**Background**
A firm that equips public beaches for coastal councils needs a solar-powered seat on rails. It carries a wheelchair user from dry sand to swimming depth and back, without being lifted. Each unit is fitted to one beach, has no mains power and mostly works unattended.

**Goals**
- Carry one user of 120 kg over at least 14.5 m, at 0.12 to 0.2 m/s.
- Seat 450 to 550 mm above the sand, open on one side for transfer from a wheelchair.
- Work on beaches that fall by up to 15 degrees and change slope by up to 3 degrees every 2.5 m.
- Make 30 return trips on a day without sun.
- Let the user drive it alone by remote. If power fails, helpers bring the seat home within five minutes.
- Stop and back off when it meets a person, pressing with no more than 150 N.
- Offer a handhold at the sea end that takes 1,100 N sideways.
- Shade the parked seat, and offer a rinse shower fed by a hose at up to 6 bar.

**Constraints**
- 12 V supply; the drive draws at most 340 W.
- Salt water, blown sand, strong sun and wind of 25 m/s.
- At most 1.1 m wide and 650 kg in all. A crew lays and lifts the track by hand, in pieces no longer than 2.6 m.
- What wears must be replaceable on the beach.
- 40 units a year. A middle-priced product: cost matters, but less than years of service in the sea.
- The maker is a fabricator of outdoor equipment. It machines, welds, cuts and forms metal, and buys castings, extrusions, mouldings, timber, textiles, rubber, coatings, electronics and drives from regional suppliers.

## Design

**1. The slope sets the pull**
User and chair weigh about 150 kg. On 15 degrees, 150 × 9.81 × sin 15° = 380 N holds them. Drag from sand, water and sheaves brings the pull to an estimated 600 N.

**2. Keep the power dry and pull with a closed rope**
- A motor on the chair would work under water. Its wheels would need a grip of tan 15° = 0.27, which wet plastic on steel can't promise.
- One hauling rope, with gravity taking the chair out, fails on flat stretches: 3 degrees give only 77 N.
- So a winch on dry land pulls both ways. One rope goes straight to the chair; the other turns on a sheave at the sea end. Both are 4 mm, in 316.

**3. Let both ropes share one groove**
The 16.4 m trip takes 34 turns on a drum of 152 mm pitch diameter. Two separate fields at 4.5 mm pitch would need over 300 mm, but the winch cheeks stand 268 mm apart. One rope therefore winds into the turns that the other leaves. The guide sheaves slide along their shafts to follow.

The sea rope's sheave sits in a sprung arm. Each spring is compressed by 33 mm and gives about 514 N, so the rope carries 2 × 514 × 60 / 185 = 333 N. A sensor beside the arm stops the drive if either rope goes slack. An acetal fairlead keeps the outgoing rope clear of the chair's rope lug.

**4. A drive that holds, slips and lets go**
- The 250 W motor turns at 1,500 rpm through an 80:1 worm reducer: 1,500 / 80 / 60 × π × 152 = 149 mm/s.
- It gives 1.6 × 80 × 0.5 = 64 N m. A clutch slips at 57 N m, or 750 N of net pull, a quarter above the need.
- Worm and spring-applied brake hold the chair on the slope.
- A crank alone is no rescue: 6 mm a turn means some 2,700 turns. A lever on the clutch frees the drum instead, and helpers push the chair home. The crank remains for inching.
- The drum shaft runs in two sealed flange bearings. The reducer hangs on it, held by a torque arm.

**5. Wheels inside the rails**
Wheels on round tubes would run in the open, within reach of fingers and feet. A channel of 100 × 30 × 3 mm runs the wheels on its lower flange and holds rollers under its upper one, so a floating user can't lift the chair off. If the sea scours the sand between piles 1,420 mm apart, 736 N on one rail gives 736 × 1,420 / 4 / 12,600 = 21 MPa.

Wheels are acetal on filled polymer bushes, which need no grease. Each has a rubber scraper on the side away from the other pair, so the leading pair always runs on a cleared rail.

**6. A track that bends with the beach**
Sections of 3 m would mean fewer joints but break the 2.6 m limit. One section of 2.0 m and seven of 2.3 m are joined by outside fishplates with curved slots, which allow 4 degrees either way. The rollers' 7 mm gap lets the chair through a bent joint. Piles reach 649 mm into the sand.

The deck stands on one web of each tie, leaving room for ropes and wheel plates. Slats and boards are screwed from above, so they lift off the laid track.

**7. Getting on, and getting up in the water**
The seat's cloth lies about 500 mm above the sand. Only the right side has an armrest; the left is open.

Handrails stand in 250 mm sockets at the sea end. With 1,100 N at the middle of the top, each leg sees 550 × 620 / 2,139 = 159 MPa. The outriggers below see 550 × 835 / 5,685 = 81 MPa.

**8. One tower for shade, power and rinsing**
The panel is 910 × 1,950 mm. Across the track it would exceed 1.1 m, so it lies along it, over the parked chair. Wind of 25 m/s lifts or presses it with about 900 N. With the panel's weight, that gives about 130 MPa in the plain tube of the two 42.4 × 4 mm masts, and more where a cable port weakens each inside the cabinet.

The board lets the motor driver draw 315 W at most, so thirty return trips take up to 30 × 220 s × 315 W = 578 Wh. Router, camera, brake, contactor and lights add about 250 Wh. Two 75 Ah batteries hold 1,800 Wh, so a sunless day uses about half.

Solar leads go down the right mast, and the service cable goes up the left. Every cable into the sealed control box passes a gland. The shower is 15 mm pipe with a half-inch hose tail. Over the parked chair its rose would hang only 1.64 m above the deck, and most adults standing there would have to duck. So it sits at the left mast, beside the deck, and sprays down at the sitter's head and shoulders.

**Making, at 40 a year**
- Plates, rails and cabinet: laser-cut and folded stainless sheet, which needs no dedicated forming tools. Track, chair, drum and shafts are 316; the tower's frame and cabinet and the winch's cheeks and tension arm are 304.
- Frames, masts and handrails: bent or coped tube, TIG welded except for the handrails, which are bolted in.
- Drum, wheels and sheaves: turned. Shafts: ground from bright bar.
- Pile covers: 62 a unit, 2,480 a year, enough for an injection mould. The lid, at 40 a year, is vacuum formed.
- Deck: treated pine on the first four sections, HDPE boards on the outer four.
- Bought: motor, reducer, bearings, limit switch, batteries, solar panel, charge controller, enclosure, ropes' end fittings, valve and remote.

**Assembly and service**
1. Weld tower, track sections and chair.
2. Build the winch between its cheeks, jack up its springs, and slide it into the tower from the side.
3. Fit controls, batteries and door.
4. Bolt the shore section to the tower over shims, drive its piles and roll on the chair.
5. Lower each further section into line and fish it from outside. Drive the piles, then fit covers and handrails.
6. Reeve the ropes, set the draw bolts and close the last deck board, the hatch over the return sheave.
7. Fit tray, panel, side panels and lid.

Once the ropes are out, its fishplates off and its piles drawn, any section beyond the first lifts out by itself. Slippers, rope guides and the return sheave come out upward once the deck above them is off.

**Check against the brief**
- 120 kg: drive met on calculation; proof load to be tested.
- Travel: met, 16.4 m. Speed: met, 0.149 m/s.
- Seat: met, about 500 mm, left side open.
- 15 degrees: 750 N against an estimated 600 N; drag to be tested. The tower leans with the shore section, which belongs on the flattest sand. On the steepest, the seat tips 15 − 5.7 = 9.3 degrees forward, so the chair needs a quick-release lap belt.
- Changing slope: met, 4 degrees per joint.
- Thirty trips without sun: met on calculation.
- Driving alone: met by the two-button remote, but missed for an emergency stop. The chair itself has no stop button. One must go on its armrest, working through the radio described under 150 N.
- Rescue in five minutes: missed on the steepest beaches. They need more than one person pushing, and with the drum free, only their grip resists 380 N. The same lever must drop in a pawl that lets the drum turn only homeward. The pawl, its teeth on the drum and its link to the lever have to be worked out, and the five minutes tested.
- 150 N on a person: missed. The board stops and reverses on a 3 A rise, about 90 N, but if that fails the clutch allows 750 N. Set lower, it couldn't climb. The open slots and low cross tubes remain pinch points, with no sensing edge. Contact edges on the hoops, footrest, cross tubes and wheel plates must trigger the same stop and back-off through a sealed radio that a mast on the chair holds above the waves, and the radio's silence must open the contactor. A home button pressed anew and held, on remote or tower, must then still fetch the chair, or a wave over that mast could strand a lone user. The edges' pressing force and the radio's reach over water have to be tested.
- Handhold: met in the steel for a pull at mid-rail, 159 MPa against a yield of about 200. Over one leg it could reach 1,100 × 620 / 2,139 = 319 MPa; how the legs share it must be worked out, and their wall thickened to suit. Missed in loose sand, where slim piles resist little pull-out. A ground screw beside each handrail socket must hold the lifted side down, against up to 1,100 × 870 / 850 = 1,126 N; pull tests set its size.
- Shade: met only with the sun high, from the side above atan(1,597 / 455) = 74 degrees at the seat's middle; a lower sun reaches in under the panel. Side blinds must be added, and their wind load reckoned into the masts. Shower: 6 bar gives 3 MPa in the pipe; joints to be tested, and the spray's reach from the mast to the sitter. Nothing over the deck hangs lower than the service tray, 1.87 m above the boards. The rose hangs 30 mm outside the boards and 1.66 m above the sand, so a helper who steps in or stoops beside the left mast can still strike it. It must get a soft rubber guard.
- 12 V: met. 340 W: not yet shown. Even at the clutch's 750 N the motor takes about 25 A, or 300 W, and brake and contactor add 17 W. At starting the motor driver alone would let through up to 45 A, or 540 W, so the board caps its draw at 315 W: 315 + 17 = 332 W. The 8 W left must cover the converter's loss and the error of the measured current, so each board's cap must be set against a meter. A start on 15 degrees is to be tested with this cap.
- Salt, sand and sun: to be tested. The 304 tower will stain unless rinsed: it must become 316, or the buyer be asked to take on the rinsing.
- Wind: open. Centred on the panel's seaward quarter, it brings the masts' plain tube to (900 × 1,502 + 187 × 1,015) / 8,482 = 182 MPa, against a yield of about 200. The braces' share and the stress at the cable ports must be worked out; ports and anchorage to be tested.
- Width: met, 912 mm over the plugs of the panel's bars. Track pieces: met, under 2.4 m; handling to be tried with the heavier sea section.
- Mass: budgeted at 490 kg. Closely spaced ties, the steel drum and the handrail footings may bring it to 555 kg; to be weighed.
- Replacing worn parts on the beach: met, but a worn wheel means rolling the chair off the track, with the second section lifted out.
- Years of service: unproven; ropes, wheels and reducer need an endurance run in salt water and sand.
- Cost: not costed; parts and hours must be priced for 40 units a year.

The model that follows doesn't have the chair's stop button, the pawl, the contact edges with their radio, the ground screws, the lap belt, the side blinds or the rose's guard yet. All must be in it before release.

design.py (build123d, millimetres) builds the pieces and their assembly, and ends with product, the parts list, where each made piece names the folder of its shop programs. Its other words: bodies: what moves as one, the first standing still; joins: how the copies of a body hold; joints: a tree, each at 0 in the pose drawn; stops: copies that meet at the end of a range; couples: gears, screws, belts and cables; springs: their two ends; cables: drawn only; order: each copy with the way it comes from, and how far; show: about six seconds of the product at work; stands: false if it is held, hung or bolted down; mounted: what a wall, door or bench holds; digs: goes into the ground; carries: the load of its use; yearly: how many are made in a year; spec: the ratings, loads, sizes and flows of such a product; drives: what moves each axis; tools: tool points with their payload. Part 1 of 5:

FILE: design.py
"""Solar-powered sea access chair: a shore tower with a winch, a sectional track and a chair that ropes pull along it.

Tower and track lie on the sand, and the piles reach 650 into it. Their points are at z = 0, and BEACH places the rest.
All named sizes start on the sand between the door posts, and +y runs out to sea.
"""
from functools import cache
from math import acos, asin, atan2, cos, degrees, hypot, pi, radians, sin, tan

from build123d import *


X, Y, Z = Vector(1, 0, 0), Vector(0, 1, 0), Vector(0, 0, 1)
SIDES = (-1, 1)  # left, the boarding side, and right
CUT = Mode.SUBTRACT
UPRIGHT = (Align.CENTER, Align.CENTER, Align.MIN)
CLEAR = {3: 3.4, 4: 4.5, 5: 5.5, 6: 6.6, 8: 9, 10: 11}  # ISO 273 clearance holes
CLINCH = {4: (5.4, 7.9, 2), 6: (8.7, 11, 4)}  # self-clinching nuts: hole, diameter, height
SHEET_PILOT, PLASTIC_PILOT = 3.3, 3.2  # for tapping screws of 4.2

# ---- Tower frame
POST_D, POST_WALL, POST_X, POST_H = 42.4, 4, 240, 700
POST_R = POST_D / 2
POST_NOTCH = 42.5
MAST_Y, MAST_BEND, ARM_Z, ARM_END, ARM_TILT = 420, 400, 2012, 1830, 1.5
ARM = Pos(0, MAST_Y, ARM_Z) * Rot(ARM_TILT, 0, 0) * Pos(0, -MAST_Y, -ARM_Z)  # the arms, and all that they carry, rise toward the sea
ARM_WAY, ARM_UP = Y.rotate(Axis.X, ARM_TILT), Z.rotate(Axis.X, ARM_TILT)
MAST_PORT_Z, PORT_D = 560, 20  # where cables leave the masts
ARM_PORT_Y = 1085  # where they enter the arms
THIN_D, THIN_WALL, HEAVY_WALL = 20, 1.5, 4  # thin in braces and spreader, heavy in the chair's runners, cross tubes, armrest and sling rails
BRACE_Y, BRACE_Z, BRACE_BEND, BRACE_HOOK_Y, BRACE_HEAD_Y, HOOK_BEND = 515, 1957, 330, 990, 1062, 40
BRACE_KNEE_Z, BRACE_ANKLE_Z, BRACE_FOOT_Y, BRACE_END_Z = 720, 190, 580, 55
STANDOFF_Z = (950, 1560)
SPREADER_Y, CABLE_TIE_X = 1000, (-90, 0, 90)

# ---- Cabinet
SKIN, FRONT_Y, SIDE_X = 1.5, -12, 250
BASE_T, BASE_R, BASE_Z = 4, 5, 28
FLANGE_X, FLANGE_Y = 215, (26, 394)
DRAINS = [(x, y) for x in (-205, 20) for y in (100, 330)]
BACK_T, BACK_Z0 = 2, 4
SHELF_T, SHELF_Z, SHELF_X, SHELF_FRONT = 2, 602, 232, 29
CABLE_SLOT = (-190, 212, 359, 409, 12)
TOP_T, TOP_Z, TOP_X, TOP_FRONT, TOP_LEG = 2, 690, 247.5, -9.5, 22
HATCH, HATCH_DAM = (-222, 222, 30, 380, 40), 8  # its trim stands up, and keeps rain off the shelf
SIDE_Z0, SIDE_RETURN, SIDE_SCREW_Y, SIDE_SCREW_Z = 2, 12, (60, 210, 360), 9
SIDE_TOP_SCREWS = [(236, 90), (236, 330)]
FILM, SIDE_SIGN, DOOR_SIGN = 0.5, (28, 392, 45, 672), (206, 54, 613)
DOOR_HALF, DOOR_DEEP, DOOR_R, DOOR_TOP, DOOR_ROLL = 214, 24, 3, 686, 6
NYLON_T = 1.6
DOOR_BOTTOM = BASE_Z + NYLON_T
DOOR_PIVOT = Vector(194, 2, 0)
LOCK_Z, LOCK_D, LOCK_FLATS = 630, 19, 16  # 19 x 16 double-D cut-out
KEEPER_T, KEEPER_HALF, KEEPER_Z0 = 3, 50, 655
LID_T, LID_DRAFT, LID_REAR, LID_CORNER = 3, 3, 398, 34
LID_SKIRT, LID_RISE, LID_ROLL = 25, 52, 66
EAR_R, EAR_Z, EAR_TIP = 25, 18, (196, 44, 55)
LID_SCREW_Z, LID_SCREW_X, LID_SCREW_Y = 15, 170, (70, 320)
LID_INSET = (2 * TOP_T + TOP_T * sin(radians(LID_DRAFT))) / cos(radians(LID_DRAFT))  # from the top frame's flat to the lid's skirt
STOP_AT, CALL_AT = (-32, 662), (28, 662)  # the stop button and the home button face the chair
ROPE_WINDOW = (-48, 146, 31, 80)

# ---- Solar panel, service tray and shower
PANEL_W, PANEL_L, PANEL_T, PANEL_Y, PANEL_LIP = 910, 1950, 40, 460, 30
BAR, BAR_WALL, BAR_L, BAR_Y, PANEL_SCREW_X = 25, 2, 904, (1140, 1795), 435
SADDLE_H = 11
BAR_Z = ARM_Z + POST_R + SADDLE_H
PANEL_Z = BAR_Z + BAR
JUNCTION_Y = 545
CONNECTOR_X, CONNECTOR_L, CONNECTOR_D, CONNECTOR_Z, SOLAR_D, SERVICE_D = 100, 70, 17, 2072, 5, 5
TRAY_Y, TRAY_Z, TRAY_SCREW_Y = (1330, 1600), (1974, 2028), (1370, 1560)
TRAY_X = POST_X - POST_R
ROUTER_AT, ROUTER_HOLES = (-90, 1470), [(-30, 0), (30, 0)]
CAMERA_X, BEACON_X, TRAY_GLAND_X, TRAY_FITTING_Z = 130, -90, 190, 2001
PIPE_D, PIPE_WALL, PIPE_X, PIPE_Y, PIPE_Z0, PIPE_Z = 15, 1.5, -212, 470, 650, 1800
PIPE_END, PIPE_SOCKET, SPRAY_AT = 125, 18, (0, 1100, 1100)  # the pipe turns down toward the sitter's head and shoulders, and its rose hangs 30 outside the deck, clear of the way along it
ROSE_H, PIPE_TAB_Z, TAB_T = 62, (700, 880, 1600), 3

# ---- Track
TRACK_Y, SHORE_L, SECTION_L, SECTIONS, WOOD_SECTIONS, JOINT_GAP = 425, 2000, 2300, 8, 4, 4
LENGTHS = [SHORE_L] + [SECTION_L] * (SECTIONS - 1)
STARTS = [TRACK_Y + sum(LENGTHS[:k]) for k in range(SECTIONS)]
TRACK_END = TRACK_Y + sum(LENGTHS)
STATION_END, STATION_PITCH, SHORE_STATIONS = 85, 710, (1030, 1650)
STATIONS = [[*SHORE_STATIONS, TRACK_Y + SHORE_L - STATION_END]] + [[y + STATION_END + k * STATION_PITCH for k in range(4)] for y in STARTS[1:]]
SHORE_TIES = (TRACK_Y + STATION_END, 770)  # between the tower and the first sleeves
TIE_ROWS = [sorted([*SHORE_TIES * (k == 0), *row, *((a + b) / 2 for a, b in zip(row, row[1:]))]) for k, row in enumerate(STATIONS)]  # at each station and midway
RAIL_T, RAIL_R, RAIL_X, RAIL_Z0, RAIL_H, RAIL_W = 3, 3, 190, 30, 100, 30
RAIL_TOP, RAIL_MID, RUN_Z = RAIL_Z0 + RAIL_H, RAIL_Z0 + RAIL_H / 2, RAIL_Z0 + RAIL_T
JOINT_HOLE, JOINT_STUD_Z, JOINT_STUD_L, JOINT_SWING = 30, 22, 20, 4  # studs from the joint and from the rail's middle; degrees that a joint bends either way
STRINGER_T, DECK_HALF, SLOT_IN, LEDGE_IN = 2.5, 129, 143, 96
SLAT_T, SLAT_W, SLAT_L, SLAT_PITCH, SLAT_SCREW_X, SLAT_EDGE = 15, 76, 253, 82, 108, 2
DECK_SCREW, DECK_SINK = (5, 20, 11.2), 11.6  # thread, length and head; sunk from above, so that any slat or board lifts off the laid track
BOARD_SLATS = 7
BOARD_L = BOARD_SLATS * SLAT_PITCH - (SLAT_PITCH - SLAT_W)
SLAT_HOLES = [(s * SLAT_SCREW_X, 0) for s in SIDES]
BOARD_HOLES = [(x, k * 2 * SLAT_PITCH) for x, _ in SLAT_HOLES for k in SIDES]
DECK_Z = RAIL_TOP - SLAT_T
PLATE = 4  # ties, fishplates, lugs and brackets
TIE_WEB, TIE_ARM, TIE_NOTCH, TIE_BELLY, TIE_FILLET = (-110, -42), (76, 80, 90), (143, 163, 19), (120, 12), 10
TIE_PORT = (sum(TIE_WEB) / 2, 60)
SLIPPER, SLIPPER_T, SLIPPER_EDGE, SLIPPER_HOLES = (-36, 136, 4, 38), 14, 3, [(-10, 16), (110, 16)]
GUIDE_T, GUIDE_UNDER, GUIDE_LIP, GUIDE_TOP, GUIDE_HOLES = 10, 4, (10, 6), 106, [(-12, 96), (100, 99)]
FAIRLEAD_T, FAIRLEAD_TOP, FAIRLEAD_SLOT = 8, 45, (-28, TIE_ARM[1], 32, 39)  # the slot ends where the guides stop rising, left of the chair's rope lug
FAIRLEAD_Y = TIE_ROWS[0][-2] + PLATE / 2  # the lug has passed it before the chair's wheels reach the first joint
FISH_L, FISH_H, FISH_HOLE, LUG_L = 96, 70, 8.4, 180
SHIM_T, SHIM_H = 2, 40  # shims from 1 to 3 take up the widths of tower and shore section as welded
LUG_X = RAIL_X + SHIM_T
LUG_BOLT_Y = (TRACK_Y + JOINT_HOLE, 540)
SLEEVE_D, SLEEVE_WALL, SLEEVE_H, SLEEVE_SCREW_Z, SLEEVE_SCREW_L = 42.4, 4, 80, 30, 10
SLEEVE_X = RAIL_X + SLEEVE_D / 2
PILE_D, PILE_WALL, PILE_L, PILE_TOP, PILE_POINT = 33.7, 2, 720, 88, 45
COVER_R, COVER_H, COVER_EDGE, COVER_WALL, COVER_DRAFT, COVER_BACK, COVER_OUT = 28, 130, 18, 2.2, 1.5, 20, 30
COVER_Z = RAIL_TOP - COVER_H / 2  # level with the rail, so that a finger has 25 under the chair
WELL_D, WELL_Z = 11, 100  # for the cover's screw
BEACH = Pos(0, 0, PILE_L + PILE_D / 2 * tan(radians(PILE_POINT)) - PILE_TOP)  # the sand's surface, above the piles' points
PILE_SHIFT, BITE = (SLEEVE_D - PILE_D) / 2 - SLEEVE_WALL, 0.04  # a set screw pushes its tube to the far wall, and bites
LIGHT_L, LIGHT_H, LIGHT_T, LIGHT_Z = 1900, 7, 3.5, 121.2
OUTRIGGER, OUTRIGGER_TOP, OUTRIGGER_VENT = (30, 50, 3), 15, 6  # it stands on edge, 8 under the wheels' flanges
OUTRIGGER_Z = OUTRIGGER_TOP - OUTRIGGER[1]
OUTRIGGER_LUG = (70, 30, 75)  # its width, and how far it reaches below and above the outrigger's top
SOCKET_Z, SOCKET_H, SOCKET_BOLT_Z = OUTRIGGER_Z - 10, 250, 150  # the bolt is measured from the socket's foot
HANDRAIL_X, HANDRAIL_SPAN, HANDRAIL_H, HANDRAIL_BEND, HANDRAIL_WALL, HANDRAIL_N = 425, 500, 870, 150, 3.2, 1100
HANDRAIL_Y = TRACK_END - 410
END_Y = TRACK_END - JOINT_GAP / 2  # the end plate's inner face
END_RIM = 20
BUFFER_D, BUFFER_L, BUFFER_STUD, BUFFER_Z = 25, 20, 18, 62
HOME_RUN_OUT, SEA_RUN_OUT = 170, 250  # the chair stops so far short of the buffers; end cam and overtravel cam trip in between
FORK_W, FORK_FRONT, FORK_BACK, FORK_BLOCK, DRAW_X, DRAW_L = 104, 46, 129, 20, 40, 100
RETURN_Y = END_Y - 185  # the draw bolts set it between 205 and 149 from the end plate

# ---- Chair, measured from its rear cross tube
CHAIR = Vector(0, 1190, 168)
HOOP_D, HOOP_WALL, HOOP_X = 25, 2.5, 220
HOOP_DRAINS = (-150, 850)
HEEL, BULGE, PEAK, HIP, KNEE, TOE = (Vector(0, y, z) for y, z in ((-260, 0), (-378, 352), (-244, 805), (75, 296), (560, 344), (1150, 0)))
WIDE_BEND, TIGHT_BEND, BULGE_BEND = 90, 65, 600
REAR_WAY, BACK_WAY, SEAT_WAY, SHIN_WAY = ((b - a).normalized() for a, b in ((BULGE, PEAK), (HIP, PEAK), (HIP, KNEE), (KNEE, TOE)))
REAR_SEAM, FRONT_SEAM = BULGE + REAR_WAY * 205, KNEE + SHIN_WAY * 240
CROSS_SPAN = 445
CROSS_TUBES = [(Vector(), Y), (Y * CROSS_SPAN, Y), (BULGE + REAR_WAY * 252, REAR_WAY), (HIP + SEAT_WAY * 55, SEAT_WAY), (KNEE + SHIN_WAY * 45, SHIN_WAY)]
SLING_L, SLING_HOLES, WASHER_T, CLOTH_L, CLOTH_T, HEM, HEM_ANGLE, HEM_R = 360, 316, 1.6, 354, 1, 30, 40, 3
TAPE_W, HEM_GAP = 25, 0.1
WINDOW_L, WINDOW_ANGLES = 13, (30, -40, -115)  # in the cloth, so that washers and cradles bear on metal only
CRADLE_Z, CRADLE_PAST = (-19, -6.5), 3  # below the sling screw, and past the axes of rail and hoop
SLINGS = [(HIP + SEAT_WAY * 262, SEAT_WAY), (HIP + BACK_WAY * 228, -BACK_WAY)]  # seat and back: middle and direction
SLING_X = HOOP_X - HOOP_D / 2 - WASHER_T - THIN_D / 2
ARMREST = [HIP + BACK_WAY * 225, Vector(0, 385, 520), HIP + SEAT_WAY * 355]
FOOTREST_Y, FOOTREST_W, FOOTREST_T, FOOTREST_LEG, HEEL_STOP = 850, 100, 3, 13, 35
BLADE_T, BLADE_X, BLADE_Y, BLADE_Z = 5, 148, (-195, 650), (-123, -44)  # the wheel plates, below the slots
BLADE_MID = BLADE_X + BLADE_T / 2
WHEEL_D, WHEEL_W, WHEEL_EDGE, WHEEL_Y = 70, 26, 1.5, (-40, 560)
WHEEL_FLANGE_D, WHEEL_FLANGE_T, WHEEL_FLANGE_TIP = 90, 3.5, 1.5  # the coned flanges have 3 of play a side, and are deeper than the rollers let the chair lift
ROLLER_D, ROLLER_IN, ROLLER_GAP = 36, 56, 7  # the gap passes a fully bent joint with 3 mm of grit under a wheel
ROLLER_Y = (WHEEL_Y[0] + ROLLER_IN, WHEEL_Y[1] - ROLLER_IN)
SCRAPER_OUT, SCRAPER_Z, SCRAPER_ANGLE, SCRAPER_HOLES = 62, 59, 60, (10, 22)  # from the wheel's axle, above the sand, to the track, and along the bracket's leg
SCRAPER_WINDOW = (-176, -122, -117, -96)  # in the wheel plate: with the slats off, a key reaches the rear scraper's screws through it
SCRAPER_BRACKET, SCRAPER, SCRAPER_GAP = (3, 15, 28, 22), (4, 3, 29), 0.5  # thickness, foot, leg and height; the rubber's thickness and ends
WHEEL_Z, ROLLER_Z = RUN_Z + WHEEL_D / 2 - CHAIR.Z, RAIL_TOP - RAIL_T - ROLLER_GAP - ROLLER_D / 2 - CHAIR.Z
AXLE_D, AXLE_L, AXLE_BUSH_D, AXLE_PLAY, AXLE_RECESS = 12, 16, 14, 0.5, 20  # ISO 7379 shoulder screw 12 x 16
WHEEL_X, HUB_W = BLADE_X + BLADE_T + AXLE_PLAY, AXLE_L - 2 * AXLE_PLAY
EYE_X, EYE_Y, EYE_T, EYE_L, EYE_EDGE = 105, (155, 255), 6, 62, 16  # rope ends
HOME_Y = CHAIR.Y + BLADE_Y[0] - HOME_RUN_OUT - BUFFER_L  # the face of the buffer brackets
TRAVEL = (-HOME_RUN_OUT, END_Y - BUFFER_L - CHAIR.Y - BLADE_Y[1])
MAGNET_AT, MAGNET_D, MAGNET_T = (BLADE_Y[0] + 11, -70), 20, 6.5  # on the inside of the left wheel plate
HOME_GAP, HOME_TAB_X, HOME_TAB_R = 17.5, -112, 13  # the chair's skew moves the magnet 5.5 either way, and the sensor reaches 40
MAGNET = CHAIR + Vector(-BLADE_X, *MAGNET_AT)
HOME_FACE = MAGNET + X * (MAGNET_T + HOME_GAP)

# ---- Winch
ROPE_D, ROPE_X, PULL_Z, SHORE_Z = 4, 122, 62, 70  # pre-stretched 7 x 19 rope in 316; its heights at the chair and under the shore sheave
DRUM_Y, DRUM_Z, DRUM_X, DRUM_PITCH_D, DRUM_D, DRUM_BORE = 212, 258, (-62, 154), 152, 151, 140  # of the ropes' own steel, so that warmth leaves their tension alone
DRUM_FLANGE_D, DRUM_FLANGE_T, DRUM_RELIEF, GROOVE_PITCH, GROOVE_TIP, GROOVE_ANGLE = 170, 8, 8, 4.5, 2.3, 60
DRUM_L, GROOVE_ROOT = DRUM_X[1] - DRUM_X[0], DRUM_PITCH_D - ROPE_D
SEA_ROPE_X = ROPE_X + 1.5 * GROOVE_PITCH
ANCHOR_R, ANCHOR_D, RELIEF_D, FERRULE_L, ROPE_STOP_L = 77, 5, 147, 8, 10
DRUM_SPIGOT_D, DRUM_SPIGOT_L = DRUM_BORE - 0.5, 2
KEEP_D, KEEP_BORE, KEEP_GAP, KEEP_ANGLES = 40, 20.25, 1, (25, 155)  # two rollers keep slack turns in the groove
KEEP_L, KEEP_R = DRUM_L - 2 * DRUM_FLANGE_T - 2 * KEEP_GAP, (DRUM_PITCH_D + ROPE_D + KEEP_D) / 2 + KEEP_GAP
KEEP_AT = [(DRUM_Y + KEEP_R * cos(radians(a)), DRUM_Z + KEEP_R * sin(radians(a))) for a in KEEP_ANGLES]
SHAFT_BORE, SHAFT_D, SHAFT_X, STUB_D, STUB_L, STUB_FLAT, STUB_ROUND = 25, 24.95, (-238, 210), 11.95, 30, 5, 8
KEY_W, KEY_H, KEY_DEEP, KEY_L, HUB_KEY_X = 8, 7, 4, (63, 25), -76  # DIN 6885
HUB_D, HUB_T, HUB_BOSS, HUB_L, HUB_PCD = 88, 8, 45, 28, 68
CHEEK_T, CHEEK_R, CHEEK_X, CHEEK_Y, CHEEK_TOP, CHEEK_LEG = 4, 5, {-1: -100, 1: 168}, (30, 390), 348, 30
FOOT_SCREW_Y, FOOT_SCREW_OUT, TRAY_SCREW_IN, BATTERY_TRAY_SCREW_Y = (52, 368), 26, 22, (42, 336)
BEARING_HOLES, BEARING_FOOT, BEARING_L = 99, 13, 36  # UCFL205
SHEAVE_D, SHEAVE_RIM, SHEAVE_W, SHEAVE_BORE = 100, 110, 18, 20.1
PIVOT_BUSH_D, PIN_BORE, PIN_D, PIN_TAP = 23, 20, 19.9, 18
SHORE_SHEAVE = (DRUM_Y + DRUM_PITCH_D / 2 + SHEAVE_D / 2, SHORE_Z + SHEAVE_D / 2)
GUARD_R, GUARD_ANGLE = SHEAVE_RIM / 2 + 1.5 + PIN_D / 2, 215  # a third shaft keeps a slack shore rope in its sheave
GUARD = (SHORE_SHEAVE[0] + GUARD_R * cos(radians(GUARD_ANGLE)), SHORE_SHEAVE[1] + GUARD_R * sin(radians(GUARD_ANGLE)))
SEA_SHEAVE = (180, 103)
RETURN_X = EYE_X - SHEAVE_D / 2
PIVOT, SWING = (108, 216), (-17, 7)  # the arm takes up 52 of rope, and gives 23
SWING_T, SWING_PLAY, SWING_BOSS, WEB_Y, WEB_Z = 5, 2.5, 18, (26, 70), 243
CHEEK_SHAFTS = (PIVOT, SHORE_SHEAVE, GUARD, *KEEP_AT)
SWING_L = hypot(SEA_SHEAVE[0] - PIVOT[0], SEA_SHEAVE[1] - PIVOT[1])
SWING_ANGLE = degrees(atan2(SEA_SHEAVE[1] - PIVOT[1], SEA_SHEAVE[0] - PIVOT[0]))
SWING_X = (CHEEK_X[-1] + SWING_PLAY, CHEEK_X[1] - SWING_PLAY)
SPRING_D, SPRING_WIRE, SPRING_FITTED, SPRING_FREE, SPRING_COILS, SPRING_IN = 35, 5, 97, 130, 13, 30
SPIGOT_D, SPIGOT_L, SPIGOT_RIM, CUP_D, CUP_DEEP = 24.5, 14, 4, 10.5, 6
SPRING_SEAT_T, SPRING_SEAT_HALF, JACK_L = 6, 18, 60
SPRING_SEAT_Z = WEB_Z - SPRING_FREE - 2 * SPIGOT_RIM - 5  # the free spring, with spigot and cup in its ends, slides in with 5 to spare
SPRING_Y = sum(WEB_Y) / 2
SLACK_TRIP = (-12.5, 3.5)  # where the vane's edges cross the sensor's axis: the sea rope is slack, or the chair is held back on its way out
SLACK_R, VANE_PAST = 165, 10  # so far out, the vane is 4 clear of the sensor's face at the nearer stop
VANE_HALF = SLACK_R * sin(radians((SLACK_TRIP[1] - SLACK_TRIP[0]) / 2))
SLACK_ANGLE = radians(SWING_ANGLE + sum(SLACK_TRIP) / 2)
SLACK_AT = (PIVOT[0] + SLACK_R * cos(SLACK_ANGLE), PIVOT[1] + SLACK_R * sin(SLACK_ANGLE))
GEAR_X, GEAR_W, GEAR_CENTRES, GEAR_PCD, GEAR_SPIGOT, GEAR_RATIO, GEAR_FLANGE_Z = -192, 85, 50, 85, 70, 80, 80  # size 050 worm reducer
SLIP_NM = 57  # its clutch slips at 750 N in the rope: a quarter more than a 15 degree slope asks, and twice what holds the chair there
TORQUE_L, GEAR_TILT = 110, 40  # the motor leans toward the door, so that a crank reaches its tail
TORQUE_X = GEAR_X + GEAR_W / 2
MOTOR_FLANGE, MOTOR_PCD, MOTOR_SPIGOT = 100, 115, 95  # bolt circle and spigot of IEC 60072 FF115
MOTOR_D, MOTOR_L, BRAKE_L, MOTOR_RPM, MOTOR_NM, GEAR_EFFICIENCY = 90, 175, 42, 1500, 1.6, 0.5
CRANK_D, CRANK_KEY, CRANK_SOCKET, CRANK = 10, 8, 14, (250, 80, 90)  # its shank, throw and grip
LIMIT_GAP, LIMIT_T, LIMIT_HOLES = 40, 28, 92

# ---- Batteries and controls
BATTERY, BATTERY_X, BATTERY_Y, POLE_Y, POLE_D, POLE_H = (168, 260, 211), (-45, 133), 189, 105, 18, 12  # group 24
BOOT_W, BOOT_H, POLE_FUSE_L = 30, 22, 55
BATTERY_TRAY_T, BATTERY_TRAY_R, BATTERY_TRAY_X, BATTERY_TRAY_Y = 3, 4, (-128, 216), (30, 350)
BATTERY_RIM, BATTERY_RIM_L, CLAMP_H = 13, 160, 40
BATTERY_Z = CHEEK_TOP + BATTERY_TRAY_T
BATTERY_MID = sum(BATTERY_X) / 2
BOX_X, BOX_Y, BOX_H, BOX_COVER_H, BOX_WALL, BOX_BOSS = (-200, 100), (150, 330), 70, 14, 3, 8
BOX_FEET = [(x, y) for x in (BOX_X[0] - 9, BOX_X[1] + 9) for y in (BOX_Y[0] + 30, BOX_Y[1] - 30)]
BOX_CORNERS = [(x, y) for x in (BOX_X[0] + 8, BOX_X[1] - 8) for y in (BOX_Y[0] + 8, BOX_Y[1] - 8)]
BOARD_Z = SHELF_Z + BOX_WALL + BOX_BOSS
PCB, PCB_AT, PCB_HOLE, PCB_CORNER = (176, 84, 1.6), (-101, 250), 3.2, 2
PCB_HOLES = [(x, y) for x in (-83, -11.5, 83) for y in (-37, 26)]
GLAND_Z = BOARD_Z + 7
SIGNALS = dict(zip(("service", "brake", "slack", "home", "lights", "limit", "stop"), range(-170, -31, 23)))  # rear glands and terminals, by x
POWER = {"motor plus": 15, "motor minus": 42, "minus": 69}
FRONT_GLANDS = {"plus": 45, "supply": -28, "coil": 12}
BACK_OFF_X, SUPPLY_X, COIL_X = -168, -148, -42  # terminals on the board's front edge
BACK_OFF_Z, BUTTON_D, BUTTON_L, BRIDGE_SOCKET_X = 655, 16, 25, -21
BRIDGE_AT, BRIDGE, BRIDGE_HOLES = (42, 245), (84, 76, 32), [(x, y) for x in (-36, 36) for y in (-44, 44)]
CONVERTER_AT, CONVERTER, CONVERTER_HOLES = (-100, 172), (56, 28, 22), [(-34, -8), (34, -8)]
CHARGER_AT, CHARGER, CHARGER_HOLES = (173, 265), (100, 110, 50), [(-20, -62), (38, -62), (-20, 62), (38, 62)]
SWITCHGEAR_Y, STUD_Z = BATTERY_Y - POLE_Y, SHELF_Z + 24
FUSE, FUSE_HOLES, MAIN_FUSE_X, CHARGE_FUSE_Y = (56, 26, 34), [(0, -19), (0, 19)], -110, 160
ISOLATOR_X, ISOLATOR, ISOLATOR_HOLES = -28, (62, 50, 44), [(-22, -31), (22, -31)]
CONTACTOR, CONTACTOR_HOLES = (38, 38, 66), [(-10, -25), (10, -25)]
INLET_AT, INLET, INLET_HOLES = (131, 92), (96, 40, 34), [(-54, 0), (54, 0)]
PLUG, PLUG_IN, PLUG_PITCH, PLUG_Z = (37, 46, 16), 14, 44, SHELF_Z + 21
REMOTE_AT = (-195, 80)
GROMMETS = {"lights": (-DECK_HALF - STRINGER_T - LIGHT_T / 2, LIGHT_Z), "home": TIE_PORT}


# ---- Features that many pieces share
def aim(at, way, across=None):
    """The place at a point whose z runs along way."""
    return Location(Plane(origin=at, z_dir=way, x_dir=across))


def raised(x, y, z):
    """A point on the arms, given as if they lay level."""
    return (ARM * Pos(x, y, z)).position


def rod(at, way, d, length, mode=Mode.ADD):
    with Locations(aim(at, way)):
        Cylinder(d / 2, length, align=UPRIGHT, mode=mode)


def bore(at, way, d, depth):
    rod(at, way, d, depth, CUT)


def blind(at, way, d, depth):
    """A hole that ends in a drill's point."""
    bore(at, way, d, depth)
    with Locations(aim(Vector(at) + Vector(way) * depth, way)):
        Cone(d / 2, 0, d / 2 / tan(radians(59)), align=UPRIGHT, mode=CUT)


def block(x0, x1, y0, y1, z0, z1, mode=Mode.ADD):
    with Locations(((x0 + x1) / 2, (y0 + y1) / 2, (z0 + z1) / 2)):
        Box(abs(x1 - x0), abs(y1 - y0), abs(z1 - z0), mode=mode)


def window(u0, u1, v0, v1, r=0, mode=Mode.ADD):
    """A rectangle in a sketch, by its sides."""
    with Locations(((u0 + u1) / 2, (v0 + v1) / 2)):
        if r:
            RectangleRounded(abs(u1 - u0), abs(v1 - v0), r, mode=mode)
        else:
            Rectangle(abs(u1 - u0), abs(v1 - v0), mode=mode)


def holes(points, d):
    """Round holes in a sketch."""
    with Locations(*points):
        Circle(d / 2, mode=CUT)


def square(pcd, turn=0):
    """Four points on a bolt circle."""
    return [(pcd / 2 * cos(radians(a + turn)), pcd / 2 * sin(radians(a + turn))) for a in (45, 135, 225, 315)]


def shifted(at, points):
    return [(at[0] + x, at[1] + y) for x, y in points]


def half_section(*points):
    """The sketch of a turned piece: (radius, z) round its half section."""
    with BuildSketch(Plane.XZ) as sketch:
        with BuildLine():
            Polyline(*points, close=True)
        make_face()
    return sketch.sketch


def flange(a, b, out, rise, t, r, leg, angle=90):
    """Folds sheet of thickness t toward rise, along the edge a-b of the face on that side: a bend of inner radius r, then a straight leg."""
    a, b, out, rise = Vector(a), Vector(b), Vector(out), Vector(rise)
    turn = radians(angle)
    on = lambda radius, part: a + rise * r + (out * sin(turn * part) - rise * cos(turn * part)) * radius
    end = (out * cos(turn) + rise * sin(turn)) * leg
    corners = [on(r, 1), on(r, 1) + end, on(r + t, 1) + end, on(r + t, 1)] if leg else [on(r, 1), on(r + t, 1)]
    edges = [Edge.make_three_point_arc(*(on(radius, part) for part in (0, 0.5, 1))) for radius in (r, r + t)]
    edges += [Edge.make_line(p, q) for p, q in [(on(r, 0), on(r + t, 0)), *zip(corners, corners[1:])]]
    extrude(Face(Wire(edges)), amount=(b - a).length, dir=(b - a).normalized())


def bends(points, radii):
    """For each corner of a line: where its arc starts, its middle, where it ends, and the directions before and after."""
    points, out = [Vector(p) for p in points], []
    for a, b, c, r in zip(points, points[1:], points[2:], radii):
        u, v = (b - a).normalized(), (c - b).normalized()
        half = acos(u.dot(v)) / 2
        out.append((b - u * r * tan(half), b + (v - u).normalized() * r * (1 / cos(half) - 1), b + v * r * tan(half), u, v))
    return out


def bent_tube(points, radii, d, wall):
    """Sweeps a tube along straights and bends."""
    at, edges = Vector(points[0]), []
    for start, middle, end, _, _ in bends(points, radii):
        edges += [Edge.make_line(at, start), Edge.make_three_point_arc(start, middle, end)]
        at = end
    path = Wire(edges + [Edge.make_line(at, points[-1])])
    with BuildSketch(Plane(origin=points[0], z_dir=Vector(points[1]) - Vector(points[0]))) as ring:
        Circle(d / 2)
        Circle(d / 2 - wall, mode=CUT)
    sweep(ring.sketch, path=path)


def straight_tube(at, way, d, wall, length):
    rod(at, way, d, length)
    bore(at, way, d - 2 * wall, length)


def notch(at, way, d):
    """Copes a tube's end to the tube of diameter d that runs through at."""
    bore(Vector(at) - Vector(way) * d * 1.5, way, d, d * 3)


def notch_depth(d, onto):
    """How far short of the other tube's axis a coped tube is sawn: its tips keep a land."""
    return ((onto / 2) ** 2 - (d / 2 - 1) ** 2) ** 0.5


def screw_places(points, z, way=Z):
    return [aim((x, y, z), way) for x, y in points]


# ---- Tower frame: 304, TIG welded
CORNERS = [(s * POST_X, y) for y in (0, MAST_Y) for s in SIDES]
MAST_LINE = [(0, 0, 0), (0, 0, ARM_Z), raised(0, ARM_END, ARM_Z) - Y * MAST_Y]


def make_door_post():
    with BuildPart() as post:
        straight_tube((0, 0, 0), Z, POST_D, POST_WALL, POST_H)
    return post.part


def port_way(side):
    return Vector(-side, -1, 0).normalized()


def mast_holes(side):
    """Each hole: its mouth, direction, diameter and depth."""
    arm = lambda y: raised(0, y, ARM_Z) - Y * MAST_Y
    found = [(arm(y) + ARM_UP * POST_R, -ARM_UP, CLEAR[6], POST_D) for y in BAR_Y]
    found += [(Z * MAST_PORT_Z + port_way(side) * POST_R, -port_way(side), PORT_D, POST_R / 2)]
    found += [(arm(ARM_PORT_Y) - X * side * POST_R, X * side, PORT_D, POST_R / 2)]
    return found + [(arm(y) - X * side * POST_R, X * side, 4, POST_R / 2) for y in TRAY_SCREW_Y]


def mast(side):
    with BuildPart() as tube:
        bent_tube(MAST_LINE, [MAST_BEND], POST_D, POST_WALL)
        for hole in mast_holes(side):
            bore(*hole)
    return tube.part


def make_left_mast():
    return mast(-1)


def make_right_mast():
    return mast(1)


BRACE_RADII = [WIDE_BEND, WIDE_BEND, BRACE_BEND, HOOK_BEND]
BRACE_HEAD = raised(0, BRACE_HEAD_Y, ARM_Z) - Y * MAST_Y  # on the arm's axis
BRACE_FOOT_X = LUG_X + PLATE + THIN_D / 2


def brace_line(side):
    """Measured from the foot of its mast."""
    x, y, top = side * (BRACE_FOOT_X - POST_X), BRACE_FOOT_Y - MAST_Y, BRACE_Y - MAST_Y
    hook = Vector(0, BRACE_HOOK_Y - MAST_Y, BRACE_Z)
    return [(x, y, BRACE_END_Z), (x, y, BRACE_ANKLE_Z), (0, top, BRACE_KNEE_Z), (0, top, BRACE_Z), hook, BRACE_HEAD + (hook - BRACE_HEAD).normalized() * 20]


def brace(side):
    with BuildPart() as tube:
        bent_tube(brace_line(side), BRACE_RADII, THIN_D, THIN_WALL)
        notch(BRACE_HEAD, ARM_WAY, POST_NOTCH)
    return tube.part


def make_left_brace():
    return brace(-1)


def make_right_brace():
    return brace(1)


def coped_tube(d, wall, span, first, second):
    """A tube along x between two others, span apart, that run along z. Without a wall it is a solid bar."""
    a, b = notch_depth(d, first), notch_depth(d, second)
    with BuildPart() as tube:
        rod((a - span / 2, 0, 0), X, d, span - a - b)
        if wall:
            bore((-span / 2, 0, 0), X, d - 2 * wall, span)
        notch((-span / 2, 0, 0), Z, first)
        notch((span / 2, 0, 0), Z, second)
    return tube.part


STANDOFF = (THIN_D, None, BRACE_Y - MAST_Y, POST_NOTCH, THIN_D)
SPREADER = (THIN_D, THIN_WALL, 2 * POST_X, POST_NOTCH, POST_NOTCH)


def make_standoff():
    return coped_tube(*STANDOFF)


def make_spreader():
    return coped_tube(*SPREADER)


FOOT_SCREWS = [(CHEEK_X[s] + s * FOOT_SCREW_OUT, y) for s in SIDES for y in FOOT_SCREW_Y]


def make_base_pan():
    fold = BASE_T + BASE_R
    x, y0, y1, z = SIDE_X - SKIN - fold, FRONT_Y + fold, MAST_Y - fold, BASE_Z - BASE_T
    with BuildPart() as pan:
        with BuildSketch(Plane.XY.offset(z)):
            window(-x, x, y0, y1)
            holes(CORNERS, POST_NOTCH)
            holes(DRAINS, 12)
            holes(FOOT_SCREWS, CLINCH[6][0])
            holes([(DOOR_PIVOT.X, DOOR_PIVOT.Y)], 5)
        extrude(amount=BASE_T)
        for y, out in ((y0, -Y), (y1, Y)):
            flange((-FLANGE_X, y, z), (FLANGE_X, y, z), out, -Z, BASE_T, BASE_R, BASE_Z - fold)
        for s in SIDES:
            flange((s * x, FLANGE_Y[0], z), (s * x, FLANGE_Y[1], z), X * s, -Z, BASE_T, BASE_R, BASE_Z - fold)
            for y in SIDE_SCREW_Y:
                bore((s * (SIDE_X - SKIN), y, SIDE_SCREW_Z), -X * s, 4, BASE_T)
    return pan.part


def make_back_panel():
    with BuildPart() as panel:
        with BuildSketch(Plane.XZ):
            window(POST_R - POST_X, POST_X - POST_R, BACK_Z0, TOP_Z - TOP_T)
            window(*ROPE_WINDOW, 8, CUT)
            holes([STOP_AT], 22.5)  # IEC 60947-5-1 cut-out
            holes([CALL_AT], BUTTON_D + 0.2)
            holes(GROMMETS.values(), 10)
        extrude(amount=-BACK_T)
    return panel.part


MAIN_FUSE_AT, CHARGE_FUSE_AT = (MAIN_FUSE_X, SWITCHGEAR_Y), (BATTERY_X[1], CHARGE_FUSE_Y)
ISOLATOR_AT, CONTACTOR_AT = (ISOLATOR_X, SWITCHGEAR_Y), (FRONT_GLANDS["plus"], SWITCHGEAR_Y)
SHELF_SCREWS = (BOX_FEET + shifted(CHARGER_AT, CHARGER_HOLES) + shifted(MAIN_FUSE_AT, FUSE_HOLES) + shifted(CHARGE_FUSE_AT, [(y, x) for x, y in FUSE_HOLES])
                + shifted(ISOLATOR_AT, ISOLATOR_HOLES) + shifted(CONTACTOR_AT, CONTACTOR_HOLES) + shifted(INLET_AT, INLET_HOLES))


def make_shelf():
    fold = 2 * SHELF_T
    x, y = SHELF_X - fold, SHELF_FRONT + fold
    with BuildPart() as shelf:
        with BuildSketch(Plane.XY.offset(-SHELF_T)):
            window(-x, x, y, MAST_Y)
            for s in SIDES:
                window(s * (FLANGE_X + 4), s * x, 0, y)
            holes(CORNERS, POST_NOTCH)
            window(*CABLE_SLOT, CUT)
            holes(SHELF_SCREWS, CLINCH[4][0])
        extrude(amount=SHELF_T)
        flange((-FLANGE_X + 20, y, 0), (FLANGE_X - 20, y, 0), -Y, Z, SHELF_T, SHELF_T, 10)
        for s in SIDES:
            flange((s * x, y + 6, 0), (s * x, FLANGE_Y[1] - 6, 0), X * s, Z, SHELF_T, SHELF_T, 10)
    return shelf.part


def lid_screws(depth=0.0):
    """Each screw of the lid: a point on the inside of the skirt, or depth further out, and the way out."""
    lean = radians(LID_DRAFT)
    spots = [(Vector(s * LID_SCREW_X, TOP_FRONT, 0), -Y) for s in SIDES] + [(Vector(s * TOP_X, y, 0), X * s) for s in SIDES for y in LID_SCREW_Y]
    found = [(at + out * (LID_INSET - LID_SCREW_Z * tan(lean)) + Z * LID_SCREW_Z, out * cos(lean) + Z * sin(lean)) for at, out in spots]
    return [(at + out * depth, out) for at, out in found]


def make_top_frame():
    with BuildPart() as frame:
        with BuildSketch(Plane.XY.offset(-TOP_T)):
            window(-TOP_X, TOP_X, TOP_FRONT, MAST_Y + BACK_T)
            holes(CORNERS, POST_NOTCH)
            window(*HATCH, CUT)
            holes([(s * x, y) for s in SIDES for x, y in SIDE_TOP_SCREWS], CLEAR[4])
            holes([(DOOR_PIVOT.X, DOOR_PIVOT.Y)], 5.1)
        extrude(amount=TOP_T)
        flange((-FLANGE_X + 15, TOP_FRONT, 0), (FLANGE_X - 15, TOP_FRONT, 0), -Y, Z, TOP_T, TOP_T, TOP_LEG, 90 + LID_DRAFT)
        for s in SIDES:
            flange((s * TOP_X, 40, 0), (s * TOP_X, LID_REAR - LID_CORNER - 10, 0), X * s, Z, TOP_T, TOP_T, TOP_LEG, 90 + LID_DRAFT)
        for at, out in lid_screws():
            bore(at, -out, CLINCH[4][0], TOP_T)
    return frame.part


def make_keeper():
    """The door shuts against its front, and the lock's cam turns behind it."""
    with BuildPart() as keeper:
        with BuildSketch(Plane.XZ) as outline:
            window(-KEEPER_HALF, KEEPER_HALF, 0, TOP_Z - TOP_T - KEEPER_Z0)
            fillet(outline.vertices().group_by(Axis.Y)[0], 10)
        extrude(amount=-KEEPER_T)
    return keeper.part


TRACK_LUG_Y = MAST_Y + BACK_T


def make_track_lug():
    """Welded to a mast, its brace and the back panel; the shore rail is bolted to it."""
    fold = PLATE + BASE_R
    with BuildPart() as lug:
        with BuildSketch(Plane.YZ) as outline:
            window(fold, LUG_L, -RAIL_H / 2, RAIL_H / 2)
            fillet(outline.vertices().group_by(Axis.X)[-1], 10)
            holes([(y - TRACK_LUG_Y, 0) for y in LUG_BOLT_Y], CLEAR[8])
        extrude(amount=PLATE)
        flange((PLATE, fold, -RAIL_H / 2), (PLATE, fold, RAIL_H / 2), -Y, X, PLATE, BASE_R, POST_X - POST_R - LUG_X - fold)
    return lug.part


def make_lug_shim():
    with BuildPart() as shim:
        with BuildSketch(Plane.YZ):
            window(-SHIM_H / 2, LUG_BOLT_Y[1] - LUG_BOLT_Y[0] + SHIM_H / 2, -SHIM_H / 2, SHIM_H / 2, 5)
            holes([(y - LUG_BOLT_Y[0], 0) for y in LUG_BOLT_Y], CLEAR[8])
        extrude(amount=SHIM_T)
    return shim.part


# ---- Cabinet skin
def make_side_panel():
    """The right one as it stands, with its face at x = 0 and its middle at y = 0."""
    fold, half, top = 2 * SKIN, MAST_Y / 2 - POST_R - 0.2, TOP_Z - TOP_T
    with BuildPart() as panel:
        with BuildSketch(Plane.YZ):
            window(fold - half, half - fold, SIDE_Z0, top - fold)
            holes([(y - MAST_Y / 2, SIDE_SCREW_Z) for y in SIDE_SCREW_Y], CLEAR[4])
        extrude(amount=-SKIN)
        for s in SIDES:
            flange((-SKIN, s * (half - fold), BASE_Z + 3), (-SKIN, s * (half - fold), top - fold - 3), Y * s, -X, SKIN, SKIN, SIDE_RETURN)
        flange((-SKIN, 8 - half, top - fold), (-SKIN, half - 8, top - fold), Z, -X, SKIN, SKIN, 20)
        for x, y in SIDE_TOP_SCREWS:
            bore((x - SIDE_X, y - MAST_Y / 2, top), -Z, SHEET_PILOT, SKIN)
    return panel.part


def make_side_sign():
    y0, y1, z0, z1 = SIDE_SIGN
    with BuildPart() as sign:
        with BuildSketch(Plane.YZ):
            window(y0 - MAST_Y / 2, y1 - MAST_Y / 2, z0, z1, 3)
        extrude(amount=FILM)
    return sign.part


def make_door():
    """Its face lies at y = 0, and rolls over into its top edge."""
    fold = SKIN + DOOR_R
    x, z0, z1 = DOOR_HALF - fold, DOOR_BOTTOM + fold, DOOR_TOP - SKIN - DOOR_ROLL
    with BuildPart() as door:
        with BuildSketch(Plane.XZ):
            window(-x, x, z0, z1)
            with BuildSketch(mode=Mode.PRIVATE) as cut_out:
                Circle(LOCK_D / 2 + 0.1)
                Rectangle(LOCK_FLATS + 0.2, 2 * LOCK_D, mode=Mode.INTERSECT)
            with Locations((0, LOCK_Z)):
                add(cut_out.sketch, mode=CUT)
        extrude(amount=-SKIN)
        for s in SIDES:
            flange((s * x, SKIN, z0 + 1), (s * x, SKIN, z1 - 1), X * s, Y, SKIN, DOOR_R, DOOR_DEEP - fold)
        for z, out, r in ((z0, -Z, DOOR_R), (z1, Z, DOOR_ROLL)):
            flange((1 - x, SKIN, z), (x - 1, SKIN, z), out, Y, SKIN, r, DOOR_DEEP - SKIN - r)
        bore((DOOR_PIVOT.X, DOOR_PIVOT.Y - FRONT_Y, 0), Z, 6.3, TOP_Z)
    return door.part


def make_door_sign():
    half, z0, z1 = DOOR_SIGN
    with BuildPart() as sign:
        with BuildSketch(Plane.XZ):
            window(-half, half, z0, z1, 3)
        extrude(amount=FILM)
    return sign.part


def lid_outline(inset, z, corner):
    """The lid's plan at height z, drawn in by inset from the outside of its rim."""
    out = LID_INSET + LID_T / cos(radians(LID_DRAFT))
    with BuildSketch(Plane.XY.offset(z)) as plan:
        window(inset - TOP_X - out, TOP_X + out - inset, TOP_FRONT - out + inset, LID_REAR - inset, corner)
    return plan.sketch


@cache
def lid_body(wall, below=0):
    """The solid under the lid's outer skin, or wall under it: a drafted skirt, a rolled crown and an ear over each door post."""
    lean = radians(LID_DRAFT)
    slope, side = tan(lean), wall / cos(lean)
    crown = []
    for angle in (0, 12, 24, 36, 48, 60, 70, 78, 85):
        a = radians(angle)
        u, v = LID_ROLL * (1 - cos(a)) + LID_RISE * sin(a) * slope, LID_RISE * sin(a)
        tilt = atan2(LID_ROLL * sin(a) + LID_RISE * cos(a) * slope, LID_RISE * cos(a))
        crown.append(lid_outline(LID_SKIRT * slope + u + wall * cos(tilt), LID_SKIRT + v - wall * sin(tilt), LID_CORNER - wall * cos(tilt)))
    with BuildPart() as body:
        loft([lid_outline(side - below * slope, -below, LID_CORNER - side), crown[0]], ruled=True)
        loft(crown)
        for s in SIDES:
            centre, tip, r = Vector(s * POST_X, 0, EAR_Z), Vector(s * EAR_TIP[0], *EAR_TIP[1:]), EAR_R - wall
            with BuildSketch(Plane.XZ.shift_origin((centre.X, 0, EAR_Z))) as ear:
                with BuildLine():
                    foot, seam = r / cos(lean) + (EAR_Z + below) * slope, (r * cos(lean), r * sin(lean))
                    Polyline((0, r), (0, -EAR_Z - below), (foot, -EAR_Z - below), seam)
                    RadiusArc(seam, (0, r), -r)
                make_face()
            revolve(axis=Axis(centre, Z))
            with Locations(aim(centre, tip - centre, (tip - centre).cross(Z))):
                Cone(r - 0.4, r - 10, (tip - centre).length, align=UPRIGHT)
        split(bisect_by=Plane.XY.offset(-below))
    return body.part


def make_lid():
    with BuildPart() as lid:
        add(lid_body(0))
        add(lid_body(LID_T, 2), mode=CUT)
        for at, out in lid_screws(LID_T + 1):
            bore(at, -out, CLEAR[4], LID_T + 2)
    return lid.part


# ---- Under the panel
def box_tube(w, h, wall, length):
    """A sawn hollow section along x, lying on z = 0."""
    with BuildSketch(Plane.YZ.offset(-length / 2)) as section:
        window(-w / 2, w / 2, 0, h, 1.5 * wall)
        window(wall - w / 2, w / 2 - wall, wall, h - wall, 0.5 * wall, CUT)
    extrude(section.sketch, amount=length)


BAR_ACCESS = 11  # each screw's head passes one wall and bears on the other, so that none crushes the tube
BAR_HOLES = [(X * s * x, Z, d, depth) for s in SIDES for x, d, depth in ((POST_X, CLEAR[6], BAR), (PANEL_SCREW_X, CLEAR[6], BAR), (PANEL_SCREW_X, BAR_ACCESS, BAR / 2))]
BAR_HOLES += [(X * s * POST_X + Z * BAR, -Z, BAR_ACCESS, BAR / 2) for s in SIDES]


def make_panel_bar():
    with BuildPart() as bar:
        box_tube(BAR, BAR, BAR_WALL, BAR_L)
        for hole in BAR_HOLES:
            bore(*hole)
    return bar.part


TRAY_MID = sum(TRAY_Y) / 2


def make_service_tray():
    fold = 2 * SKIN
    x, y, leg = TRAY_X - fold, TRAY_Y[1] - TRAY_MID - fold, TRAY_Z[1] - TRAY_Z[0] - fold
    with BuildPart() as tray:
        with BuildSketch():
            Rectangle(2 * x, 2 * y)
            holes(shifted((ROUTER_AT[0], ROUTER_AT[1] - TRAY_MID), ROUTER_HOLES), CLEAR[4])
            holes([(s * 190, y - 25) for s in SIDES], 6)  # drains
        extrude(amount=SKIN)
        for s in SIDES:
            flange((s * x, 1 - y, SKIN), (s * x, y - 1, SKIN), X * s, Z, SKIN, SKIN, leg)
            flange((1 - x, s * y, SKIN), (x - 1, s * y, SKIN), Y * s, Z, SKIN, SKIN, leg)
            for at in TRAY_SCREW_Y:
                bore((s * TRAY_X, at - TRAY_MID, ARM_Z - TRAY_Z[0]), -X * s, CLEAR[4], SKIN)
        for at, s in ((CAMERA_X, 1), (BEACON_X, 1), (TRAY_GLAND_X, -1)):
            bore((at, s * (y + fold), TRAY_FITTING_Z - TRAY_Z[0]), -Y * s, 12.3, SKIN)
    return tray.part


PIPE_CORNER = Vector(PIPE_X, PIPE_Y, PIPE_Z)
PIPE_WAY = (Vector(SPRAY_AT) - PIPE_CORNER).normalized()
PIPE_LINE = [p - Vector(PIPE_X, PIPE_Y, PIPE_Z0) for p in (Vector(PIPE_X, PIPE_Y, PIPE_Z0), PIPE_CORNER, PIPE_CORNER + PIPE_WAY * PIPE_END)]
PIPE_RADII = [HOOK_BEND]


def make_shower_pipe():
    with BuildPart() as pipe:
        bent_tube(PIPE_LINE, PIPE_RADII, PIPE_D, PIPE_WALL)
    return pipe.part


MAST_TO_PIPE = Vector(PIPE_X + POST_X, PIPE_Y - MAST_Y, 0)


def pipe_tab(span, d):
    """Joins the shower pipe to a tube of diameter d, span away."""
    with BuildPart() as tab:
        with BuildSketch():
            Polygon((0, -0.4 * d), (span, -0.3 * PIPE_D), (span, 0.3 * PIPE_D), (0, 0.4 * d), align=None)
            holes([(0, 0)], d)
            holes([(span, 0)], PIPE_D)
        extrude(amount=TAB_T)
    return tab.part


def make_mast_tab():
    return pipe_tab(MAST_TO_PIPE.length, POST_D)


# ---- Track: 316, TIG welded
def rail(length, ends, bolts=()):
    """A channel that is open toward -x, with the outside of its web at x = 0. ends: those that have studs; bolts: holes along its middle."""
    half, fold = (length - JOINT_GAP) / 2, RAIL_T + RAIL_R
    with BuildPart() as channel:
        with BuildSketch(Plane.YZ):
            Rectangle(2 * half, RAIL_H - 2 * fold)
            holes([(end * (length / 2 - JOINT_HOLE), s * JOINT_STUD_Z) for end in ends for s in SIDES], 8.1)
            if bolts:
                holes([(y, 0) for y in bolts], CLEAR[8])
        extrude(amount=-RAIL_T)
        for s in SIDES:
            z = s * (RAIL_H / 2 - fold)
            flange((-RAIL_T, -half, z), (-RAIL_T, half, z), Z * s, -X, RAIL_T, RAIL_R, RAIL_W - fold)
    return channel.part


def make_rail():
    return rail(SECTION_L, SIDES)


def make_shore_rail():
    return rail(SHORE_L, [1], [y - TRACK_Y - SHORE_L / 2 for y in LUG_BOLT_Y])


def make_end_rail():
    return rail(SECTION_L, [-1])


def slat_rows(length):
    count = int(length // SLAT_PITCH)
    return [(k - (count - 1) / 2) * SLAT_PITCH for k in range(count)]


def stringer(length):
    """A Z section: its ledge, whose top is z = 0, carries the deck, and its lip edges the slot."""
    half, t = (length - JOINT_GAP) / 2, STRINGER_T
    with BuildPart() as zed:
        with BuildSketch():
            window(LEDGE_IN - DECK_HALF, -t, -half, half)
            holes([(SLAT_SCREW_X - DECK_HALF, y) for y in slat_rows(length)], DECK_SCREW[0])
        extrude(amount=-t)
        flange((-t, -half, 0), (-t, half, 0), X, Z, t, t, SLAT_T - 3 * t)
        flange((t, -half, SLAT_T - 2 * t), (t, half, SLAT_T - 2 * t), Z, X, t, t, SLOT_IN - DECK_HALF - 2 * t)
    return zed.part


def make_stringer():
    return stringer(SECTION_L)


def make_shore_stringer():
    return stringer(SHORE_L)


TIE_EDGE = DECK_HALF - STRINGER_T


def make_tie():
    """Carries the deck on one web, so that wheel plates and ropes pass. The welding jig sets the rails flush with its ends, which holds the gauge."""
    (left, right), (root, knee, tip), (near, far, low), (belly, deep), top = TIE_WEB, TIE_ARM, TIE_NOTCH, TIE_BELLY, DECK_Z - STRINGER_T
    with BuildPart() as tie:
        with BuildSketch(Plane.XZ) as outline:
            with BuildLine():
                Polyline((-RAIL_X, 0), (-belly, -deep), (belly, -deep), (RAIL_X, 0), (RAIL_X, RAIL_Z0), (right, RAIL_Z0), (right, root), (knee, tip), (TIE_EDGE, tip), (TIE_EDGE, top),
                         (-TIE_EDGE, top), (-TIE_EDGE, tip), (left, tip), (left, RAIL_Z0), (-RAIL_X, RAIL_Z0), close=True)
            make_face()
            fillet([v for v in outline.vertices() if round(v.X) in TIE_WEB], TIE_FILLET)
            for s in SIDES:
                window(s * near, s * far, low, RAIL_Z0 + 10, 3, CUT)
            holes([TIE_PORT], PORT_D)
            holes(SLIPPER_HOLES + GUIDE_HOLES, CLEAR[4])
        extrude(amount=PLATE / 2, both=True)
    return tie.part


def make_rope_guide():
    """Lines the tie's arm on each side of a joint. In a hollow the taut ropes run on it, and its lip keeps them from slipping off."""
    left, (root, knee, tip), (wide, deep) = TIE_WEB[1], TIE_ARM, GUIDE_LIP
    under = tip - GUIDE_UNDER
    with BuildPart() as guide:
        with BuildSketch(Plane.XZ) as outline:
            with BuildLine():
                Polyline((left, root - GUIDE_UNDER), (knee, under), (TIE_EDGE - wide, under), (TIE_EDGE, under - deep), (TIE_EDGE, GUIDE_TOP), (left, GUIDE_TOP), close=True)
            make_face()
            fillet(outline.vertices().group_by(Axis.Y)[-1], 3)
            holes(GUIDE_HOLES, PLASTIC_PILOT)
        extrude(amount=-GUIDE_T)
    return guide.part


def make_fishplate():
    """Goes on from outside, over two studs of each rail. The seaward two run in slots round the joint's middle, so that the track follows the beach without a step."""
    with BuildPart() as plate:
        with BuildSketch(Plane.YZ):
            RectangleRounded(FISH_L, FISH_H, 10)
            for s in SIDES:
                holes([(-JOINT_HOLE, s * JOINT_STUD_Z)], FISH_HOLE)
                with BuildLine(mode=Mode.PRIVATE) as arc:
                    CenterArc((0, 0), hypot(JOINT_HOLE, JOINT_STUD_Z), degrees(atan2(s * JOINT_STUD_Z, JOINT_HOLE)) - JOINT_SWING, 2 * JOINT_SWING)
                SlotArc(arc.edge(), FISH_HOLE, mode=CUT)
        extrude(amount=PLATE)
    return plate.part


def make_sleeve():
    with BuildPart() as sleeve:
        straight_tube((0, 0, 0), Z, SLEEVE_D, SLEEVE_WALL, SLEEVE_H)
        bore((0, 0, SLEEVE_SCREW_Z), X, 8, SLEEVE_D)
        bore((0, 0, WELL_Z - RAIL_Z0), X, 4, SLEEVE_D)
    return sleeve.part


def make_pile():
    with BuildPart() as pile:
        straight_tube((0, 0, 0), -Z, PILE_D, PILE_WALL, PILE_L + PILE_D)
        split(bisect_by=Plane(origin=(0, 0, -PILE_L), z_dir=(-sin(radians(PILE_POINT)), 0, cos(radians(PILE_POINT)))))
    return pile.part


def cover_body(wall, beyond=0):
    """The solid under the cover's outer skin, or wall under it. Its z points away from the rail, and its y is upright."""
    lean = radians(COVER_DRAFT)
    r = COVER_R - wall + (COVER_BACK + beyond) * tan(lean)
    with BuildPart() as body:
        with BuildSketch(Plane.XY.offset(-COVER_BACK - beyond)):
            SlotCenterToCenter(COVER_H - 2 * COVER_R, 2 * r, 90)
        extrude(amount=COVER_BACK + beyond + COVER_OUT - wall, taper=COVER_DRAFT)
        fillet(body.edges().group_by(Axis.Z)[-1], COVER_EDGE - wall)
    return body.part


WELL_Y, WELL_FOOT, WELL_FLOOR = WELL_Z - COVER_Z, SLEEVE_D / 2, SLEEVE_D / 2 + COVER_WALL


def pile_gap():
    """The notch in the cover's lower end, which the pile passes."""
    r = PILE_D / 2 + 0.8
    wide = r + (COVER_BACK + 1) * tan(radians(2 * COVER_DRAFT))
    with BuildSketch(Plane.XZ.offset(COVER_H / 2 - COVER_R - 4)) as gap:
        with BuildLine():
            Polyline((-r, 0), (-wide, -COVER_BACK - 1), (wide, -COVER_BACK - 1), (r, 0))
            ThreePointArc((r, 0), (0, r), (-r, 0))
        make_face()
    return gap.sketch


def cover_outside():
    """The cover as if it were solid, with the well of its screw."""
    with BuildPart() as body:
        add(cover_body(0))
        with Locations((0, WELL_Y, WELL_FLOOR)):
            Cone(WELL_D / 2, WELL_D / 2 + 0.2, COVER_OUT - WELL_FLOOR, align=UPRIGHT, mode=CUT)
        fillet([e for e in body.edges().filter_by(GeomType.CIRCLE) if e.is_closed], 0.6)
    return body.part


def make_cover():
    """Hides a sleeve, its set screw and the pile's head. It is open toward the rail, and screwed to the sleeve."""
    boss = WELL_D / 2 + 0.7 * COVER_WALL
    with BuildPart(mode=Mode.PRIVATE) as room:
        add(cover_body(COVER_WALL, 1))
        with Locations((0, WELL_Y, WELL_FOOT)):
            Cone(boss, boss + 0.2, COVER_OUT - WELL_FOOT, align=UPRIGHT, mode=CUT)
        fillet([e for e in room.edges().filter_by(GeomType.CIRCLE) if e.is_closed], 0.6)
    with BuildPart() as cover:
        add(cover_outside())
        add(room.part, mode=CUT)
        extrude(pile_gap(), amount=2 * COVER_R, dir=-Y, mode=CUT)
        bore((0, WELL_Y, WELL_FOOT), Z, CLEAR[4], COVER_WALL)
    return cover.part


def deck_holes(points):
    with Locations(*[(x, y, SLAT_T) for x, y in points]):
        CounterSinkHole(CLEAR[DECK_SCREW[0]] / 2, DECK_SINK / 2, counter_sink_angle=90)


def make_slat():
    with BuildPart() as slat:
        with BuildSketch(Plane.YZ) as section:
            window(-SLAT_W / 2, SLAT_W / 2, 0, SLAT_T)
            chamfer(section.vertices().group_by(Axis.Y)[-1], SLAT_EDGE)
        extrude(amount=SLAT_L / 2, both=True)
        deck_holes(SLAT_HOLES)
    return slat.part


def make_deck_board():
    with BuildPart() as board:
        Box(SLAT_L, BOARD_L, SLAT_T, align=UPRIGHT)
        deck_holes(BOARD_HOLES)
    return board.part


def make_slipper():
    """Keeps sagging ropes off the ties."""
    x0, x1, z0, z1 = SLIPPER
    with BuildPart() as slipper:
        with BuildSketch(Plane.YZ.offset(x0)) as section:
            window(0, SLIPPER_T, z0, z1)
            chamfer(section.vertices().group_by(Axis.Y)[-1], SLIPPER_EDGE)
        extrude(amount=x1 - x0)
        for x, z in SLIPPER_HOLES:
            bore((x, 0, z), Y, PLASTIC_PILOT, SLIPPER_T)
    return slipper.part


def make_fairlead():
    """The sea rope runs out through its slot: below the chair's eye bolts up to here, and left of the rope lug from here on, however the track is bent. The chair's own ropes pass over it."""
    x0, x1, z0, _ = SLIPPER
    with BuildPart() as fairlead:
        with BuildSketch(Plane.XZ):
            window(x0, x1, z0, FAIRLEAD_TOP, SLIPPER_EDGE)
            window(*FAIRLEAD_SLOT, ROPE_D / 2, CUT)
            holes(SLIPPER_HOLES, PLASTIC_PILOT)
        extrude(amount=-FAIRLEAD_T)
    return fairlead.part
